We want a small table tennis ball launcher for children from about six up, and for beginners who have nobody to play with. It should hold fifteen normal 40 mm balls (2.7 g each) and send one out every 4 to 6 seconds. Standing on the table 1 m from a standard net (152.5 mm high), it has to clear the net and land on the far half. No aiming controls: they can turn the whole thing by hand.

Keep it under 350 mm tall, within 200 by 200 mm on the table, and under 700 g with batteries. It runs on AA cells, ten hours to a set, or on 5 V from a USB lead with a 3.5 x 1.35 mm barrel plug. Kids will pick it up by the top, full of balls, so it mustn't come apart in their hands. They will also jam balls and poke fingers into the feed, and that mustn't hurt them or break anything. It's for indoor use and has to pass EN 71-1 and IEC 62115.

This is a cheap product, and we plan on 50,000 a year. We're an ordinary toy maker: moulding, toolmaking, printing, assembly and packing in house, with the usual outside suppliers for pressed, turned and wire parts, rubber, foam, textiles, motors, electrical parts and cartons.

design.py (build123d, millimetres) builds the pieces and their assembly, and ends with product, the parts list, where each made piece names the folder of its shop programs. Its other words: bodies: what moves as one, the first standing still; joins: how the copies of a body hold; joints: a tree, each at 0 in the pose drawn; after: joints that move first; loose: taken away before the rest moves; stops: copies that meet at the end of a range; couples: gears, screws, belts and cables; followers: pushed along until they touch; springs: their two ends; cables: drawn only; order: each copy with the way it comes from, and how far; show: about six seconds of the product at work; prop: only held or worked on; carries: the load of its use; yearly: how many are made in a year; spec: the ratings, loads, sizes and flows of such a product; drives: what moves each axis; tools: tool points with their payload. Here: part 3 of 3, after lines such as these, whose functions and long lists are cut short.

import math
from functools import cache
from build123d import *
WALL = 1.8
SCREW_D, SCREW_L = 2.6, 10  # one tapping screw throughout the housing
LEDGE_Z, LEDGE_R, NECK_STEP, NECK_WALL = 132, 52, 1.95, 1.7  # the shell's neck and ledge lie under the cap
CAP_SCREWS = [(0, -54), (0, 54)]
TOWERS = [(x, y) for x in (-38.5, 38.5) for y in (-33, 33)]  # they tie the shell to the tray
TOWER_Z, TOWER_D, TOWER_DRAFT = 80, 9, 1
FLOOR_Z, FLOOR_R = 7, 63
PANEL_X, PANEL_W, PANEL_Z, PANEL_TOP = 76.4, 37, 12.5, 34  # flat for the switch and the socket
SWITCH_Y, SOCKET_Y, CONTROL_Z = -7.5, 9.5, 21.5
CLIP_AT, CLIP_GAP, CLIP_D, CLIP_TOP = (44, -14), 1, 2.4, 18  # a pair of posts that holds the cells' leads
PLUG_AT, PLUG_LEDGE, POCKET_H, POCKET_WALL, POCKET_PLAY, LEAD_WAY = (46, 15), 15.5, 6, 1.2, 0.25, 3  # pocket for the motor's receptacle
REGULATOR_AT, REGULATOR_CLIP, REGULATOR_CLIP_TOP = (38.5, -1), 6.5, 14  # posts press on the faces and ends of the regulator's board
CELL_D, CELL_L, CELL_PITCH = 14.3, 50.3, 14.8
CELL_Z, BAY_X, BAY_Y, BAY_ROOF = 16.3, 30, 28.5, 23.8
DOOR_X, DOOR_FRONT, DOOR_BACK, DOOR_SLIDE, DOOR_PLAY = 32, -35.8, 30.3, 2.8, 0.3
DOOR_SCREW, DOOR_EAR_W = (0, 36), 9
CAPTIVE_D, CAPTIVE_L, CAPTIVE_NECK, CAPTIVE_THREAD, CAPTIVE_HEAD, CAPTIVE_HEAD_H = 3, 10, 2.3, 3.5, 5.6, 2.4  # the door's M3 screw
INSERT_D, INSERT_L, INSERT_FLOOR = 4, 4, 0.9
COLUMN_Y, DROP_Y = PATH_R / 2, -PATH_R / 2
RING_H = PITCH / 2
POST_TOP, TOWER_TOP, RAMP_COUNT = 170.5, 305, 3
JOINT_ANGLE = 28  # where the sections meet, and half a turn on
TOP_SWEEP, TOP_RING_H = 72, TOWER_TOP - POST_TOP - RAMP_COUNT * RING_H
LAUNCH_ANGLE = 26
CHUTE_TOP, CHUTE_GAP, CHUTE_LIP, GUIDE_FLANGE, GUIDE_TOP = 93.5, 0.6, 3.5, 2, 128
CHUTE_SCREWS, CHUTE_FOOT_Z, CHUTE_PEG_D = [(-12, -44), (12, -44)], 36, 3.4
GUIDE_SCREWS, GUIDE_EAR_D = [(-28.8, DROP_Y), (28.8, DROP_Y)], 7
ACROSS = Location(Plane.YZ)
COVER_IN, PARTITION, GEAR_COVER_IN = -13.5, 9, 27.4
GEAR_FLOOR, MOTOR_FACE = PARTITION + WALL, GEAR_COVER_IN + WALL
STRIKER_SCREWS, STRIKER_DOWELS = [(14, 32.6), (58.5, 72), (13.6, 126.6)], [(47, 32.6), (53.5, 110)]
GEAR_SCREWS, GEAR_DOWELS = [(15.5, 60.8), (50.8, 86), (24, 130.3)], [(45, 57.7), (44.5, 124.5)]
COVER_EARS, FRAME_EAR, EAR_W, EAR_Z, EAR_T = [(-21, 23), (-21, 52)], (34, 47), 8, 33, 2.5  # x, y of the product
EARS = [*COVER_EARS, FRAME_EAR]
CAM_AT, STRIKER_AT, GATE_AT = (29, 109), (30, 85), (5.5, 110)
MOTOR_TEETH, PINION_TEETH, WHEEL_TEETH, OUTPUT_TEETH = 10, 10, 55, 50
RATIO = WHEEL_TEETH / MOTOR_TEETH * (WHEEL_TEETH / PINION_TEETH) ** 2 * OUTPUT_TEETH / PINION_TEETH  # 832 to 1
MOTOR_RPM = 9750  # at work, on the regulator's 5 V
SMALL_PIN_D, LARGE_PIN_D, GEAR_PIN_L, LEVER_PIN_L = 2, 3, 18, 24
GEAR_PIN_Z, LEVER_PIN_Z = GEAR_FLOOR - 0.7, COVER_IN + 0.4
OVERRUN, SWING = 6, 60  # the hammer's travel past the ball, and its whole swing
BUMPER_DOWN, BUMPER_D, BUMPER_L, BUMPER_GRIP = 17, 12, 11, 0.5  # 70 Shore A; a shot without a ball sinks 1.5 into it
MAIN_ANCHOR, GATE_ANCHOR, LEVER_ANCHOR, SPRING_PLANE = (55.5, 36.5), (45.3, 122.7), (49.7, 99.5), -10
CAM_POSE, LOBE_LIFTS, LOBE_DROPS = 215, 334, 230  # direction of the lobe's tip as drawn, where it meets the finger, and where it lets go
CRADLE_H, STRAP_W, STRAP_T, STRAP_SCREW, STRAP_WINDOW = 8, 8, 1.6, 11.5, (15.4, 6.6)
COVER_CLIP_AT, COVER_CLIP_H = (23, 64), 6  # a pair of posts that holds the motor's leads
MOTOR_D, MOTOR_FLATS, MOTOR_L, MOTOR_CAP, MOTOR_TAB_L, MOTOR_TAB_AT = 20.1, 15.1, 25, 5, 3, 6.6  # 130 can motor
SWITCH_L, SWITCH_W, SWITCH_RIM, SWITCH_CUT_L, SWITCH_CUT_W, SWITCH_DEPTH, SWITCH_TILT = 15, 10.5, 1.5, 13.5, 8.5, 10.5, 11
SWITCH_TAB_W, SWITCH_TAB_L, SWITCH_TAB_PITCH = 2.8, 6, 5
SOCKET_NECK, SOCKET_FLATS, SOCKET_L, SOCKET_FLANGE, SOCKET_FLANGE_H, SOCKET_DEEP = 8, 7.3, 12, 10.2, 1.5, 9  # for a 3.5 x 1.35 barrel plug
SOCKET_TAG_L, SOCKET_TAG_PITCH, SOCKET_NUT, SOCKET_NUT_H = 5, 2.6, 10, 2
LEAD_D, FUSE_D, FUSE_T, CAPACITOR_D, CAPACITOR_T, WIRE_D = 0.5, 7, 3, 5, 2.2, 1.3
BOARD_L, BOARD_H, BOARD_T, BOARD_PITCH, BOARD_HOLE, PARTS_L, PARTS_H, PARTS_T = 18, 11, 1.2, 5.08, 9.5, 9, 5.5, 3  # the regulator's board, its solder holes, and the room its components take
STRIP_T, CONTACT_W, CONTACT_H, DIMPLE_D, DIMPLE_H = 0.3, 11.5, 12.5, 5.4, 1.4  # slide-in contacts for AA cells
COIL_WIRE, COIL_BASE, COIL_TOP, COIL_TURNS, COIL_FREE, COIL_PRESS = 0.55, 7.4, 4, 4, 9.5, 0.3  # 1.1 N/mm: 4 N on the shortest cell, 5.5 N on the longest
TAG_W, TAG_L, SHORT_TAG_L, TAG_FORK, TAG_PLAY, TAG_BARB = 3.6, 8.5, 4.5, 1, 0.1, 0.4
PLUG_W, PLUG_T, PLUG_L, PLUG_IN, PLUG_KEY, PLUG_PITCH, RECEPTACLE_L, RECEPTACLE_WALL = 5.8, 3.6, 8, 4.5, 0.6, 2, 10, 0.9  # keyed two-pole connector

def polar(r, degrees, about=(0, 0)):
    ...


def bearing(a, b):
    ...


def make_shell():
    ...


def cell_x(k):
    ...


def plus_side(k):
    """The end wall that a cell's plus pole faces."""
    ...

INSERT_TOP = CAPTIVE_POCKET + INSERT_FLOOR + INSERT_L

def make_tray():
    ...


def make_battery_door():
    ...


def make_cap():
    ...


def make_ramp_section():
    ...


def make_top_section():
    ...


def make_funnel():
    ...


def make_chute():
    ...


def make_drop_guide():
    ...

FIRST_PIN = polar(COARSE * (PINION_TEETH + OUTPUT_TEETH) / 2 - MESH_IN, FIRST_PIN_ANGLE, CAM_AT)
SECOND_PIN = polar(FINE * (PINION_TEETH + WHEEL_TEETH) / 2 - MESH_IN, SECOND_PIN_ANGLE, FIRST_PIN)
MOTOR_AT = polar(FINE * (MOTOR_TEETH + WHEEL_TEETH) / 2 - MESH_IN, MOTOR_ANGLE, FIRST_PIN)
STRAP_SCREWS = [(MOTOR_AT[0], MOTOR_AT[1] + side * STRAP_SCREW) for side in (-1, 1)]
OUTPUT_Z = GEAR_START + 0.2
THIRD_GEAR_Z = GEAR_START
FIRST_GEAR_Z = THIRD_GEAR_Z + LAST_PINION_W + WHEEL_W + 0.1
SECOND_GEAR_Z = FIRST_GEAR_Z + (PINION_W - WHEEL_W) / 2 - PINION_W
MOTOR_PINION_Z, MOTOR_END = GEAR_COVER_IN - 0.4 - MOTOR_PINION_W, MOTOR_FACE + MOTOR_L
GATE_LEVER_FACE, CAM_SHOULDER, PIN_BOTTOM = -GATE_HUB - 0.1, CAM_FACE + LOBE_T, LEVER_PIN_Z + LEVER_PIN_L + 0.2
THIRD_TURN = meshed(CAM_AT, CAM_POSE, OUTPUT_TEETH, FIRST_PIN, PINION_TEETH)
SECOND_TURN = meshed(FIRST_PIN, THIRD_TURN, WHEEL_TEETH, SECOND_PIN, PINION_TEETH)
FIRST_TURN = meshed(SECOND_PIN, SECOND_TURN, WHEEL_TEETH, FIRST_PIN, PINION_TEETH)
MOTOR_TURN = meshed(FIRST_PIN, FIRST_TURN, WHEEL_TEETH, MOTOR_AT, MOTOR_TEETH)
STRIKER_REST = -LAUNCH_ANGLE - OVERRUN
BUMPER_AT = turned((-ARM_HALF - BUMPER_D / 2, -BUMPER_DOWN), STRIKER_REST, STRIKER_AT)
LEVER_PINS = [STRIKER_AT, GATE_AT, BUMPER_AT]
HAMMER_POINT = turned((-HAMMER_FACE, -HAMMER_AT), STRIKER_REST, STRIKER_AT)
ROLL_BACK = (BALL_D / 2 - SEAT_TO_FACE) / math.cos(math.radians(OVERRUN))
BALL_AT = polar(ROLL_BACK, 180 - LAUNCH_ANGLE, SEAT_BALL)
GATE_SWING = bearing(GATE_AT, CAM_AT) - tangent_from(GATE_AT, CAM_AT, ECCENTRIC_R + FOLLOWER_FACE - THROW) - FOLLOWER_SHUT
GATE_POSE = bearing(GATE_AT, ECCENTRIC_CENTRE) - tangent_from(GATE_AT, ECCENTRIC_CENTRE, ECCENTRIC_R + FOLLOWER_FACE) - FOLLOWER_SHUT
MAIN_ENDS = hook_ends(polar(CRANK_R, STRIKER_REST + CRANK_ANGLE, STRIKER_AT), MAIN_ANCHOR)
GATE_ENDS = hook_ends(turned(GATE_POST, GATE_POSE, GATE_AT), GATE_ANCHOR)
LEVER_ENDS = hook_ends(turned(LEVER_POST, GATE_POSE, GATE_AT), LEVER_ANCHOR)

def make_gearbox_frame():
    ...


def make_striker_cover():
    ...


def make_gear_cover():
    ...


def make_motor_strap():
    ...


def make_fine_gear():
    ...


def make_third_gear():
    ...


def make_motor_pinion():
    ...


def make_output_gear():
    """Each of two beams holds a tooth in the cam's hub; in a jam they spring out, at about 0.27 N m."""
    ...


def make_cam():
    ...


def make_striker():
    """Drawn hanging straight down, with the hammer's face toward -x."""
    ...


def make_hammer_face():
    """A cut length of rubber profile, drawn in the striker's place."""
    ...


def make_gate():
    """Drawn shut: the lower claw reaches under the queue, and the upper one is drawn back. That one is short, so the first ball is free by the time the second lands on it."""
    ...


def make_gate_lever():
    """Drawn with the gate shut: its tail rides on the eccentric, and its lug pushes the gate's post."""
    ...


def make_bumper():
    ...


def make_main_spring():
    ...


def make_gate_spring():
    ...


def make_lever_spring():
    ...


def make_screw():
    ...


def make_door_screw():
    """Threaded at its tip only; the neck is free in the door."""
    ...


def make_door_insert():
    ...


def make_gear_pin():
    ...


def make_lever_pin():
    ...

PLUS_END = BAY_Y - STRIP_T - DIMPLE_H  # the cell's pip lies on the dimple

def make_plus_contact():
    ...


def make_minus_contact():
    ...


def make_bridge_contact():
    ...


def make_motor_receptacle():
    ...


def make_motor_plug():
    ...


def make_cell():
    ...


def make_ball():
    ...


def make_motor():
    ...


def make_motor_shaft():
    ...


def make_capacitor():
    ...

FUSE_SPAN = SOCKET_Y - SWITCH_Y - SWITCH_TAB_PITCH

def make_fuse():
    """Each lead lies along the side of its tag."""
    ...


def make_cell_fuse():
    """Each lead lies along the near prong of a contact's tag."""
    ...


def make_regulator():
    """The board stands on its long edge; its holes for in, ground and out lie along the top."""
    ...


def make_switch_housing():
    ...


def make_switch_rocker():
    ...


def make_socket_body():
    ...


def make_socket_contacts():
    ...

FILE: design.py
def make_socket_nut():
    with BuildPart() as nut:
        with BuildSketch(Plane.XY.offset(-WALL)):
            RegularPolygon(SOCKET_NUT / 2, 6, major_radius=False, rotation=30)
            Circle(SOCKET_NECK / 2 + 0.02, mode=Mode.SUBTRACT)
        extrude(amount=-SOCKET_NUT_H)
    return nut.part


# ================================================================ assembly
def across(at, z=0, turn=0, flipped=False):
    """A place in the gearbox or on the switch panel."""
    return ACROSS * Location((*at, z), (180 * flipped, 0, turn))


def point(at, z=0):
    return list(across(at, z).position)


def upright(at, z, flipped=False):
    return Location((*at, z), (180 * flipped, 0, 0))


def stretched(ends):
    return across(ends[0], SPRING_PLANE, bearing(*ends)) * Rot(0, 90, 0)


def on_bay_wall(k, side):
    return Plane((cell_x(k), side * BAY_Y, BAY_ROOF - CONTACT_H), x_dir=(0, 0, 1), z_dir=(0, -side, 0)).location


def cell_place(k):
    way = plus_side(k)
    return Plane((cell_x(k), way * (PLUS_END - CELL_L), CELL_Z), x_dir=(1, 0, 0), z_dir=(0, way, 0)).location


TAG_Y, TAG_Z = STRIP_T - BAY_Y, BAY_ROOF + TAG_L - 1.2
FUSE_AT = (PANEL_X - SOCKET_L - SOCKET_TAG_L / 2 - FUSE_D, SOCKET_Y - FUSE_SPAN / 2, CONTROL_Z)
CELL_FUSE_AT = (0, -BAY_Y - LEAD_D / 2, BAY_ROOF + WALL + 1.5 + FUSE_D)
PLUG_Z = PLUG_LEDGE + RECEPTACLE_L - PLUG_IN
SCREW_SETS = {
    "striker cover": [across(at, COVER_IN - WALL, flipped=True) for at in STRIKER_SCREWS],
    "gear cover": [across(at, MOTOR_FACE) for at in GEAR_SCREWS],
    "strap": [across(at, MOTOR_END + STRAP_T) for at in STRAP_SCREWS],
    "ears": [upright(at, EAR_Z + EAR_T) for at in EARS],
    "chute": [upright(at, CHUTE_FOOT_Z - WALL, True) for at in CHUTE_SCREWS],
    "guide": [upright(at, CHUTE_TOP + GUIDE_FLANGE) for at in GUIDE_SCREWS],
    "shell": [upright(at, TOWER_Z - WALL, True) for at in TOWERS],
    "cap": [upright(at, LEDGE_Z + WALL) for at in CAP_SCREWS],
}

if __name__ == "__main__":
    ramp, fine_gear = make_ramp_section(), make_fine_gear()
    plus_contact, minus_contact, bridge_contact = make_plus_contact(), make_minus_contact(), make_bridge_contact()
    screw, gear_pin, lever_pin, cell = make_screw(), make_gear_pin(), make_lever_pin(), make_cell()
    assembly = Compound(children=[
        Location() * make_tray(),  # Tray-1
        Location() * make_shell(),  # Shell-1
        Location() * make_cap(),  # Cap-1
        Location() * make_battery_door(),  # Battery door-1
        upright(DOOR_SCREW, FLOOR_Z, True) * make_door_screw(),  # Door screw-1
        upright(DOOR_SCREW, INSERT_TOP) * make_door_insert(),  # Door insert-1
        Location() * make_funnel(),  # Funnel-1
        *[Location((0, COLUMN_Y, POST_TOP + (k + 1) * RING_H), JOINT_ANGLE + 180 * k) * ramp for k in range(RAMP_COUNT)],  # Ramp section
        Location((0, COLUMN_Y, TOWER_TOP), JOINT_ANGLE - TOP_SWEEP) * make_top_section(),  # Top section-1
        Location() * make_chute(),  # Chute-1
        Location() * make_drop_guide(),  # Drop guide-1
        ACROSS * make_gearbox_frame(),  # Gearbox frame-1
        ACROSS * make_striker_cover(),  # Striker cover-1
        ACROSS * make_gear_cover(),  # Gear cover-1
        across(MOTOR_AT, MOTOR_END) * make_motor_strap(),  # Motor strap-1
        across(MOTOR_AT, MOTOR_FACE, flipped=True) * make_motor(),  # Motor-1
        across(MOTOR_AT, MOTOR_FACE, flipped=True) * make_motor_shaft(),  # Motor shaft-1
        across(MOTOR_AT, MOTOR_PINION_Z, MOTOR_TURN) * make_motor_pinion(),  # Motor pinion-1
        across(FIRST_PIN, FIRST_GEAR_Z, FIRST_TURN) * fine_gear,  # Fine gear-1
        across(SECOND_PIN, SECOND_GEAR_Z, SECOND_TURN) * fine_gear,  # Fine gear-2
        across(FIRST_PIN, THIRD_GEAR_Z, THIRD_TURN) * make_third_gear(),  # Third gear-1
        across(CAM_AT, OUTPUT_Z, CAM_POSE) * make_output_gear(),  # Output gear-1
        across(CAM_AT, 0, CAM_POSE) * make_cam(),  # Cam-1
        across(STRIKER_AT, 0, STRIKER_REST) * make_striker(),  # Striker-1
        across(GATE_AT, 0, GATE_POSE) * make_gate(),  # Gate-1
        across(GATE_AT, 0, GATE_POSE) * make_gate_lever(),  # Gate lever-1
        across(BUMPER_AT, -BUMPER_L / 2) * make_bumper(),  # Bumper-1
        across(STRIKER_AT, 0, STRIKER_REST) * make_hammer_face(),  # Hammer face-1
        stretched(MAIN_ENDS) * make_main_spring(),  # Main spring-1
        stretched(GATE_ENDS) * make_gate_spring(),  # Gate spring-1
        stretched(LEVER_ENDS) * make_lever_spring(),  # Lever spring-1
        *[across(at, GEAR_PIN_Z) * gear_pin for at in (FIRST_PIN, SECOND_PIN)],  # Gear pin
        *[across(at, LEVER_PIN_Z) * lever_pin for at in LEVER_PINS],  # Lever pin
        *[on_bay_wall(k, -1) * plus_contact for k in (0, 2)],  # Plus contact
        *[on_bay_wall(k, -1) * minus_contact for k in (1, 3)],  # Minus contact
        *[on_bay_wall(k, 1) * bridge_contact for k in (0.5, 2.5)],  # Bridge contact
        *[cell_place(k) * cell for k in range(4)],  # Cell
        across((SWITCH_Y, CONTROL_Z), PANEL_X) * make_switch_housing(),  # Switch-1
        across((SWITCH_Y, CONTROL_Z), PANEL_X) * make_switch_rocker(),  # Switch rocker-1
        across((SOCKET_Y, CONTROL_Z), PANEL_X) * make_socket_body(),  # DC socket-1
        across((SOCKET_Y, CONTROL_Z), PANEL_X) * make_socket_contacts(),  # DC socket contacts-1
        across((SOCKET_Y, CONTROL_Z), PANEL_X) * make_socket_nut(),  # DC socket nut-1
        Location(FUSE_AT) * make_fuse(),  # Fuse-1
        Plane(CELL_FUSE_AT, x_dir=(0, 0, -1), z_dir=(0, -1, 0)).location * make_cell_fuse(),  # Cell fuse-1
        upright(REGULATOR_AT, FLOOR_Z + WALL) * make_regulator(),  # Regulator-1
        across(MOTOR_AT, MOTOR_END + MOTOR_TAB_L + LEAD_D / 2) * make_capacitor(),  # Capacitor-1
        upright(PLUG_AT, PLUG_LEDGE) * make_motor_receptacle(),  # Motor receptacle-1
        upright(PLUG_AT, PLUG_Z) * make_motor_plug(),  # Motor plug-1
        *[place * screw for places in SCREW_SETS.values() for place in places],  # Screw
        Location((0, *BALL_AT)) * make_ball(),  # Ball-1
    ])


# ================================================================ product
def made(folder, material, finish):
    return {"folder": folder, "material": material, "finish": finish}


def screws(name):
    owners = [owner for owner, places in SCREW_SETS.items() for _ in places]
    return [f"Screw-{k}" for k, owner in enumerate(owners, 1) if owner == name]


def copies(name, count):
    return [f"{name}-{k + 1}" for k in range(count)]


def put(names, way, travel):
    return {"put": names if isinstance(names, list) else [names], "from": way, "travel": travel}


def hinge(name, at, z, **more):
    return {"name": name, "type": "hinge", "on": "frame", "moves": name, "at": point(at, z), "axis": RIGHT, **more}


def cam_turn(start, end, **others):
    return {"move": {"cam": end, **others}, "seconds": (end - start) / CAM_SPEED, "steady": True}


def lead(colour, *way):
    return {"d": WIRE_D, "finish": f"{colour} plastic", "through": [["frame", list(at), direction] for at, direction in way]}


def from_plug(pole, terminal):
    """A motor lead's way: out of the plug, through the gear cover's clip, and up past the motor's strap."""
    x, y, z = terminal
    clip = point(COVER_CLIP_AT, MOTOR_FACE + COVER_CLIP_H / 2 - pole * WIRE_D * 0.6)
    return ((PLUG_AT[0], PLUG_AT[1] + pole * PLUG_PITCH / 2, PLUG_Z + PLUG_L), UP), (clip, UP), ((x - 12, y, z - MOTOR_FLATS - 2), RIGHT), ((x + 1, y, z - 8), UP), (terminal, UP)


def board_hole(k):
    """Where a lead meets the regulator's board: -1 is in, 0 ground and 1 out."""
    return REGULATOR_AT[0] + BOARD_T / 2, REGULATOR_AT[1] + k * BOARD_PITCH, FLOOR_Z + WALL + BOARD_HOLE


def to_receptacle(pole):
    """The end of a lead's way, through the pocket's side and up into the receptacle."""
    x, y = PLUG_AT[0], PLUG_AT[1] + pole * WIRE_D * 0.55
    return ((x + PLUG_T + 1, y, FLOOR_Z + WALL + WIRE_D + 0.7), LEFT), ((x, y, PLUG_LEDGE), UP)


RIGHT, LEFT, BACK, FRONT, UP, DOWN = [1, 0, 0], [-1, 0, 0], [0, 1, 0], [0, -1, 0], [0, 0, 1], [0, 0, -1]
BLUE, GREY, NATURAL, BLACK = "#45b5dc plastic", "#5a5955 plastic", "#f1efe6 plastic", "black plastic"
POM = "acetal (POM)"
MOTOR = "small brushed DC motor 130, 6 V, 12500 rpm, knurled shaft"
SWITCH = "rectangular rocker switch 15 x 10.5, cut-out 13.5 x 8.5, 1-pole, 3 A"
SOCKET = "DC barrel socket, panel 3.5 x 1.35, M8, 12 V 1 A, with break contact"
PTC = {"material": "epoxy, tinned copper leads", "finish": "#d9a520 plastic", "grams": 0.3}
SOCKET_THREAD = {"d": SOCKET_NECK, "pitch": 0.75}
TOWER_STACK = ["Cap-1", *copies("Ramp section", RAMP_COUNT), "Top section-1"]
CONTACTS = copies("Plus contact", 2) + copies("Minus contact", 2) + copies("Bridge contact", 2)
CONTACT = {"material": "spring steel, nickel-plated", "finish": "nickel", "flexible": True}
CONNECTOR = "wire-to-wire connector, 2-pole, 2 mm pitch, keyed, 2 A, with crimped leads"
SOCKET_END, SWITCH_END = PANEL_X - SOCKET_L - SOCKET_TAG_L, PANEL_X - SWITCH_DEPTH - SWITCH_TAB_L
TERMINALS = [(MOTOR_END + MOTOR_TAB_L - 0.5, MOTOR_AT[0] + side * MOTOR_TAB_AT, MOTOR_AT[1] - 1) for side in (-1, 1)]
CAM_SPEED = round(6 * MOTOR_RPM / RATIO)  # degrees a second
DRAW, RELEASE = (CAM_POSE - LOBE_LIFTS) % 360, (CAM_POSE - LOBE_DROPS) % 360  # the cam's turn until the striker stirs, and until it flies
LAUNCH, FLIGHT = [0, *polar(1, 180 - LAUNCH_ANGLE)], 200

product = {
    "name": "Table tennis ball launcher",
    "yearly": 50000,
    "pieces": {
        "Tray": made("tray", "ABS", BLUE),
        "Shell": made("shell", "ABS", "white plastic"),
        "Cap": made("cap", "ABS", BLUE),
        "Battery door": made("battery_door", "ABS", BLUE),
        "Funnel": made("funnel", "ABS", GREY),
        "Ramp section": made("ramp_section", "ABS", GREY),
        "Top section": made("top_section", "ABS", GREY),
        "Chute": made("chute", "ABS", BLACK),
        "Drop guide": made("drop_guide", "ABS", "#6e2a1a plastic"),
        "Gearbox frame": made("gearbox_frame", "ABS", BLACK),
        "Striker cover": made("striker_cover", "ABS", BLACK),
        "Gear cover": made("gear_cover", "ABS", BLACK),
        "Motor strap": made("motor_strap", "ABS", BLACK),
        "Motor pinion": made("motor_pinion", POM, NATURAL),
        "Fine gear": made("fine_gear", POM, NATURAL),
        "Third gear": made("third_gear", POM, NATURAL),
        "Output gear": made("output_gear", POM, NATURAL),
        "Cam": made("cam", POM, NATURAL),
        "Striker": made("striker", POM, BLACK),
        "Gate": made("gate", POM, BLACK),
        "Gate lever": made("gate_lever", POM, NATURAL),
        "Bumper": made("bumper", "rubber", "black rubber"),
        "Hammer face": made("hammer_face", "rubber", "black rubber"),
        "Main spring": made("main_spring", "spring steel", "steel"),
        "Gate spring": made("gate_spring", "spring steel", "steel"),
        "Lever spring": made("lever_spring", "spring steel", "steel"),
        "Plus contact": {"bought": "AA battery contact plate, plus, slide-in, with solder tag", **CONTACT, "grams": 0.4},
        "Minus contact": {"bought": f"AA battery contact, minus, slide-in, with solder tag and conical spring {COIL_FREE} free, 1.1 N/mm", **CONTACT, "grams": 0.55},
        "Bridge contact": {"bought": f"AA battery contact, plus and minus, slide-in, with conical spring {COIL_FREE} free, 1.1 N/mm", **CONTACT, "grams": 0.95},
        "Door screw": {"bought": f"captive pan head screw M{CAPTIVE_D}x{CAPTIVE_L}, necked, cross recess", "material": "steel", "finish": "zinc steel", "grams": 0.75,
                       "threads": [{"male": True, "d": CAPTIVE_D, "pitch": 0.5, "from": [0, 0, CAPTIVE_THREAD - CAPTIVE_L], "to": [0, 0, -CAPTIVE_L]}]},
        "Door insert": {"bought": f"INSERT M{CAPTIVE_D}x{INSERT_L}"},
        "Screw": {"bought": f"TAPPING {SCREW_D}x{SCREW_L}"},
        "Gear pin": {"bought": f"ISO2338 {SMALL_PIN_D}x{GEAR_PIN_L}"},
        "Lever pin": {"bought": f"ISO2338 {LARGE_PIN_D}x{LEVER_PIN_L}"},
        "Cell": {"bought": "CELL AA", "grams": 23},
        "Motor": {"bought": MOTOR, "material": "steel", "finish": "zinc steel", "grams": 16.6},
        "Motor shaft": {"bought": MOTOR, "material": "steel", "finish": "steel", "grams": 0.27},
        "Switch": {"bought": SWITCH, "material": "pa66", "finish": BLACK, "grams": 1.4},
        "Switch rocker": {"bought": SWITCH, "material": "pa66", "finish": BLACK, "grams": 0.5},
        "DC socket": {"bought": SOCKET, "material": "pa6, glass-filled", "finish": BLACK, "grams": 0.79, "threads": [{"male": True, **SOCKET_THREAD, "from": [0, 0, 0], "to": [0, 0, -SOCKET_L]}]},
        "DC socket contacts": {"bought": SOCKET, "material": "brass, nickel-plated", "finish": "nickel", "grams": 0.18},
        "DC socket nut": {"bought": "panel nut M8 x 0.75", "material": "brass, nickel-plated", "finish": "nickel", "grams": 0.62,
                          "threads": [{"male": False, **SOCKET_THREAD, "from": [0, 0, -WALL], "to": [0, 0, -WALL - SOCKET_NUT_H]}]},
        "Fuse": {"bought": "resettable PTC fuse, radial, 0.3 A hold, 60 V", **PTC},
        "Cell fuse": {"bought": "resettable PTC fuse, radial, 0.9 A hold, 16 V", **PTC},
        "Regulator": {"bought": f"step-up/step-down regulator board {BOARD_L} x {BOARD_H}, 3 to 9 V in, 5 V 1 A out", "material": "epoxy, tinned copper", "finish": "#2f7d4a plastic", "grams": 1.5},
        "Capacitor": {"bought": "ceramic capacitor 100 nF 50 V", "material": "ceramic, tinned copper leads", "finish": "#c8752a plastic", "grams": 0.15},
        "Motor receptacle": {"bought": CONNECTOR, "material": "pa66, tinned brass", "finish": NATURAL, "grams": 0.4},
        "Motor plug": {"bought": CONNECTOR, "material": "pa66, tinned brass", "finish": NATURAL, "grams": 0.25},
        "Ball": {"bought": "table tennis ball 40+", "material": "ABS", "finish": "#f59a23 plastic", "grams": 2.7, "prop": True},
    },

    "bodies": {
        "frame": ["Tray-1"],
        "rotor": ["Motor shaft-1", "Motor pinion-1"],
        "first gear": ["Fine gear-1"],
        "second gear": ["Fine gear-2"],
        "third gear": ["Third gear-1"],
        "cam": ["Cam-1", "Output gear-1"],  # one body, though the clutch between them slips in a jam
        "striker": ["Striker-1", "Hammer face-1"],
        "gate lever": ["Gate lever-1"],
        "gate": ["Gate-1"],
        "rocker": ["Switch rocker-1"],
        "ball": ["Ball-1"],
    },
    "joins": [
        ["Motor pinion-1", "Motor shaft-1", "press"],
        ["Bumper-1", "Lever pin-3", "press"],
        ["Hammer face-1", "Striker-1", "press"],
        *[[name, "Tray-1", "snap"] for name in CONTACTS],
        ["Door insert-1", "Tray-1", "press"],
        ["Switch-1", "Tray-1", "snap"],
        ["Motor receptacle-1", "Tray-1", "press"],
        ["Regulator-1", "Tray-1", "press"],
        ["Fuse-1", "Switch-1", "solder"],
        ["Fuse-1", "DC socket contacts-1", "solder"],
        *[["Cell fuse-1", name, "solder"] for name in ("Minus contact-1", "Plus contact-2")],
        ["Capacitor-1", "Motor-1", "solder"],
        ["Funnel-1", "Cap-1", "press"],  # funnel and tower are plugged together by hand
        *[[upper, lower, "snap"] for lower, upper in zip(TOWER_STACK, TOWER_STACK[1:])],
    ],
    "joints": [
        hinge("cam", CAM_AT, 0, axis=LEFT),
        hinge("third gear", FIRST_PIN, THIRD_GEAR_Z, axis=LEFT),
        hinge("second gear", SECOND_PIN, SECOND_GEAR_Z, axis=LEFT),
        hinge("first gear", FIRST_PIN, FIRST_GEAR_Z, axis=LEFT),
        hinge("rotor", MOTOR_AT, MOTOR_FACE, axis=LEFT),
        hinge("striker", STRIKER_AT, 0, range=[0, SWING]),
        hinge("gate lever", GATE_AT, GATE_LEVER_FACE, range=[-GATE_POSE, GATE_SWING - GATE_POSE]),
        hinge("gate", GATE_AT, 0, range=[-GATE_POSE, GATE_SWING - GATE_POSE]),
        hinge("rocker", (SWITCH_Y, CONTROL_Z), PANEL_X + SWITCH_RIM / 2, axis=UP, range=[0, 2 * SWITCH_TILT], holds_by=["Switch rocker-1", "Switch-1"]),
        {"name": "ball", "type": "slide", "on": "frame", "moves": "ball", "at": [0, *BALL_AT], "axis": LAUNCH, "range": [-ROLL_BACK, FLIGHT], "after": {"cam": RELEASE - 10}, "loose": True},
    ],
    "stops": [{"joint": "striker", "at": 0, "between": ["Striker-1", "Bumper-1"]}],
    "couples": [
        {"follows": "third gear", "drive": "cam", "ratio": -OUTPUT_TEETH / PINION_TEETH, "between": ["Third gear-1", "Output gear-1"]},
        {"follows": "second gear", "drive": "third gear", "ratio": -WHEEL_TEETH / PINION_TEETH, "between": ["Fine gear-2", "Third gear-1"]},
        {"follows": "first gear", "drive": "second gear", "ratio": -WHEEL_TEETH / PINION_TEETH, "between": ["Fine gear-1", "Fine gear-2"]},
        {"follows": "rotor", "drive": "first gear", "ratio": -WHEEL_TEETH / MOTOR_TEETH, "between": ["Motor pinion-1", "Fine gear-1"]},
    ],
    "followers": [
        {"joint": "striker", "between": ["Striker-1", "Cam-1"], "toward": -1},
        {"joint": "gate lever", "between": ["Gate lever-1", "Cam-1"], "toward": 1},
        {"joint": "gate", "between": ["Gate-1", "Gate lever-1"], "toward": -1},
    ],
    "springs": [
        {"copy": "Main spring-1", "from": ["striker", point(MAIN_ENDS[0], SPRING_PLANE)], "to": ["frame", point(MAIN_ENDS[1], SPRING_PLANE)]},
        {"copy": "Gate spring-1", "from": ["gate", point(GATE_ENDS[0], SPRING_PLANE)], "to": ["frame", point(GATE_ENDS[1], SPRING_PLANE)]},
        {"copy": "Lever spring-1", "from": ["gate lever", point(LEVER_ENDS[0], SPRING_PLANE)], "to": ["frame", point(LEVER_ENDS[1], SPRING_PLANE)]},
    ],
    # The motor gives 0.7 mN m rated, or 0.38 N m behind four stages of 90%; the cam asks 0.1, and its clutch slips at about 0.27.
    # Switched off, the brushes' friction holds the cam through the train, wherever it stands.
    "drives": [{"joint": "cam", "by": ["Motor-1", "Motor shaft-1"], "rated": 0.2, "peak": 0.27, "speed": CAM_SPEED}],
    "tools": [{"on": "Hammer face-1", "at": point(HAMMER_POINT), "payload_kg": 0.0027}],
    # One rail: 6 V from four AA cells in series, or 5 V from a USB lead in the DC socket, whose break contact then lifts the cells' minus.
    # The regulator makes 5 V of it for the motor. The rail carries 0.15 A running at 6 V, 0.22 A at 4 V and up to about 0.9 A stalled, on 26 AWG leads.
    # There is no driver, brake, encoder or sensor.
    # The cell fuse links the two middle cells, against a short anywhere outside the bay; the other fuse trips if the motor stalls.
    # Plus: cells, red lead, socket's centre tag, fuse, rocker switch (which is also the stop), red lead, regulator, red lead, keyed plug, motor with its 100 nF.
    # Minus: motor, keyed plug, black lead, socket's sleeve tag, its break contact, black lead, cells. The regulator's ground has its own black lead to the sleeve tag.
    # Both fuses stand free on their legs, as they grow too hot for ABS when they trip.
    "cables": [
        lead("red", ((cell_x(0), TAG_Y, TAG_Z), BACK), ((cell_x(0) + 8, TAG_Y + 8, TAG_Z - 3), RIGHT), ((BAY_X - 3, TAG_Y + 11, TAG_Z - 2), RIGHT), ((*CLIP_AT, CLIP_TOP - 1), RIGHT),
             ((FUSE_AT[0] - 4.5, 3, CLIP_TOP), BACK), ((SOCKET_END, SOCKET_Y + 0.8, CONTROL_Z), RIGHT)),
        lead("black", ((cell_x(3), TAG_Y, TAG_Z), BACK), ((BAY_X, TAG_Y + 8, TAG_Z - 3), RIGHT), ((*CLIP_AT, CLIP_TOP - 3), RIGHT),
             ((FUSE_AT[0] - 3, -1, CLIP_TOP - 2), BACK), ((SOCKET_END, SOCKET_Y, CONTROL_Z - SOCKET_TAG_PITCH), RIGHT)),
        lead("red", ((SWITCH_END, SWITCH_Y, CONTROL_Z), LEFT), (board_hole(-1), LEFT)),
        lead("black", ((SOCKET_END, SOCKET_Y - 0.7, CONTROL_Z + SOCKET_TAG_PITCH), LEFT), ((PLUG_AT[0] + 4, 6, CONTROL_Z + 3.7), LEFT), (board_hole(0), LEFT)),
        lead("red", (board_hole(1), RIGHT), ((PLUG_AT[0] + 2, 6.5, PLUG_LEDGE - 3), RIGHT), ((PLUG_AT[0] + 7.5, 10.5, PLUG_LEDGE - 4.5), BACK), *to_receptacle(-1)),
        lead("black", ((SOCKET_END, SOCKET_Y + 0.7, CONTROL_Z + SOCKET_TAG_PITCH), LEFT), ((SOCKET_END - 4, PLUG_AT[1], CONTROL_Z + 1), BACK), ((SOCKET_END - 2, PLUG_AT[1] + 3, PLUG_LEDGE + 1), DOWN), *to_receptacle(1)),
        lead("red", *from_plug(-1, TERMINALS[0])),
        lead("black", *from_plug(1, TERMINALS[1])),
    ],
    # Teeth, pins and the cam's journal, lobe and eccentric are greased before their covers go on; the leads are soldered and clipped before the shell.
    "order": [
        {"group": "motor", "steps": [{"put": ["Motor-1", "Motor shaft-1"]}, put("Motor pinion-1", LEFT, 8), put("Capacitor-1", RIGHT, 6)]},
        {"group": "hammer", "steps": [{"put": ["Striker-1"]}, put("Hammer face-1", LEFT, 12)]},
        {"group": "gearbox", "steps": [
            {"put": ["Gearbox frame-1"]},
            put(copies("Lever pin", 3), LEFT, 36),
            put("Bumper-1", LEFT, 32),
            put("@hammer", LEFT, 32),
            put("Cam-1", LEFT, 44),
            put("Gate-1", LEFT, 32),
            put("Gate lever-1", LEFT, 24),
            put(["Main spring-1", "Lever spring-1", "Gate spring-1"], LEFT, 20),
            put("Striker cover-1", LEFT, 24),
            put(screws("striker cover"), LEFT, 20),
            put(copies("Gear pin", 2), RIGHT, 32),
            put("Output gear-1", RIGHT, 28),
            put("Third gear-1", RIGHT, 28),
            put("Fine gear-2", RIGHT, 24),
            put("Fine gear-1", RIGHT, 22),
            put("Gear cover-1", RIGHT, 24),
            put(screws("gear cover"), RIGHT, 36),
            put("@motor", RIGHT, 36),
            put("Motor strap-1", RIGHT, 10),
            put(screws("strap"), RIGHT, 14),
        ]},
        {"put": ["Tray-1"]},
        put("Door insert-1", UP, 20),
        put(CONTACTS, DOWN, 32),
        put("Cell fuse-1", UP, 20),
        put(["DC socket-1", "DC socket contacts-1"], RIGHT, 20),
        put("DC socket nut-1", LEFT, 18),
        put(["Switch-1", "Switch rocker-1"], RIGHT, 20),
        put("Fuse-1", UP, 20),
        put("Regulator-1", UP, 20),
        put("Motor receptacle-1", UP, 20),
        put("Chute-1", UP, 60),
        put(screws("chute"), DOWN, 45),
        put("@gearbox", UP, 70),
        put(screws("ears"), UP, 110),
        put("Motor plug-1", UP, 12),
        put("Drop guide-1", FRONT, 75),
        put(screws("guide"), UP, 45),
        put("Shell-1", UP, 125),
        put(screws("shell"), DOWN, 90),
        put("Cap-1", UP, 25),
        put(screws("cap"), UP, 20),
        put(copies("Cell", 4), DOWN, 28),
        {"put": ["Battery door-1"], "path": [[0, DOOR_SLIDE, 0], [0, 0, -14]]},
        put("Door screw-1", DOWN, 18),
        put("Funnel-1", UP, 55),
        *[put(name, UP, 30) for name in TOWER_STACK[1:]],
        put("Ball-1", LAUNCH, 100),  # in use it goes into the top cup, and rolls down through the gate
    ],
    "show": [
        {"move": {"rocker": 2 * SWITCH_TILT}, "seconds": 0.6},
        cam_turn(0, DRAW + 4),
        cam_turn(DRAW + 4, DRAW + 20, ball=-ROLL_BACK),
        cam_turn(DRAW + 20, RELEASE - 3),
        cam_turn(RELEASE - 3, RELEASE + 20, ball=FLIGHT),
        {"move": {"rocker": 0}, "seconds": 0.6},
    ],
    "carries": [{"on": copies("Ramp section", RAMP_COUNT), "newtons": 0.4}],  # fifteen balls
    "spec": {"grams": 600, "size": [None, None, TOWER_TOP], "volts": 6, "watts": 1, "use": "toy",
             "work": [{"drive": "cam", "by": "motor", "out": "striker", "travel": SWING, "newtons": 0, "rated": 200}]},  # the cam works against its springs, with no outer load
}
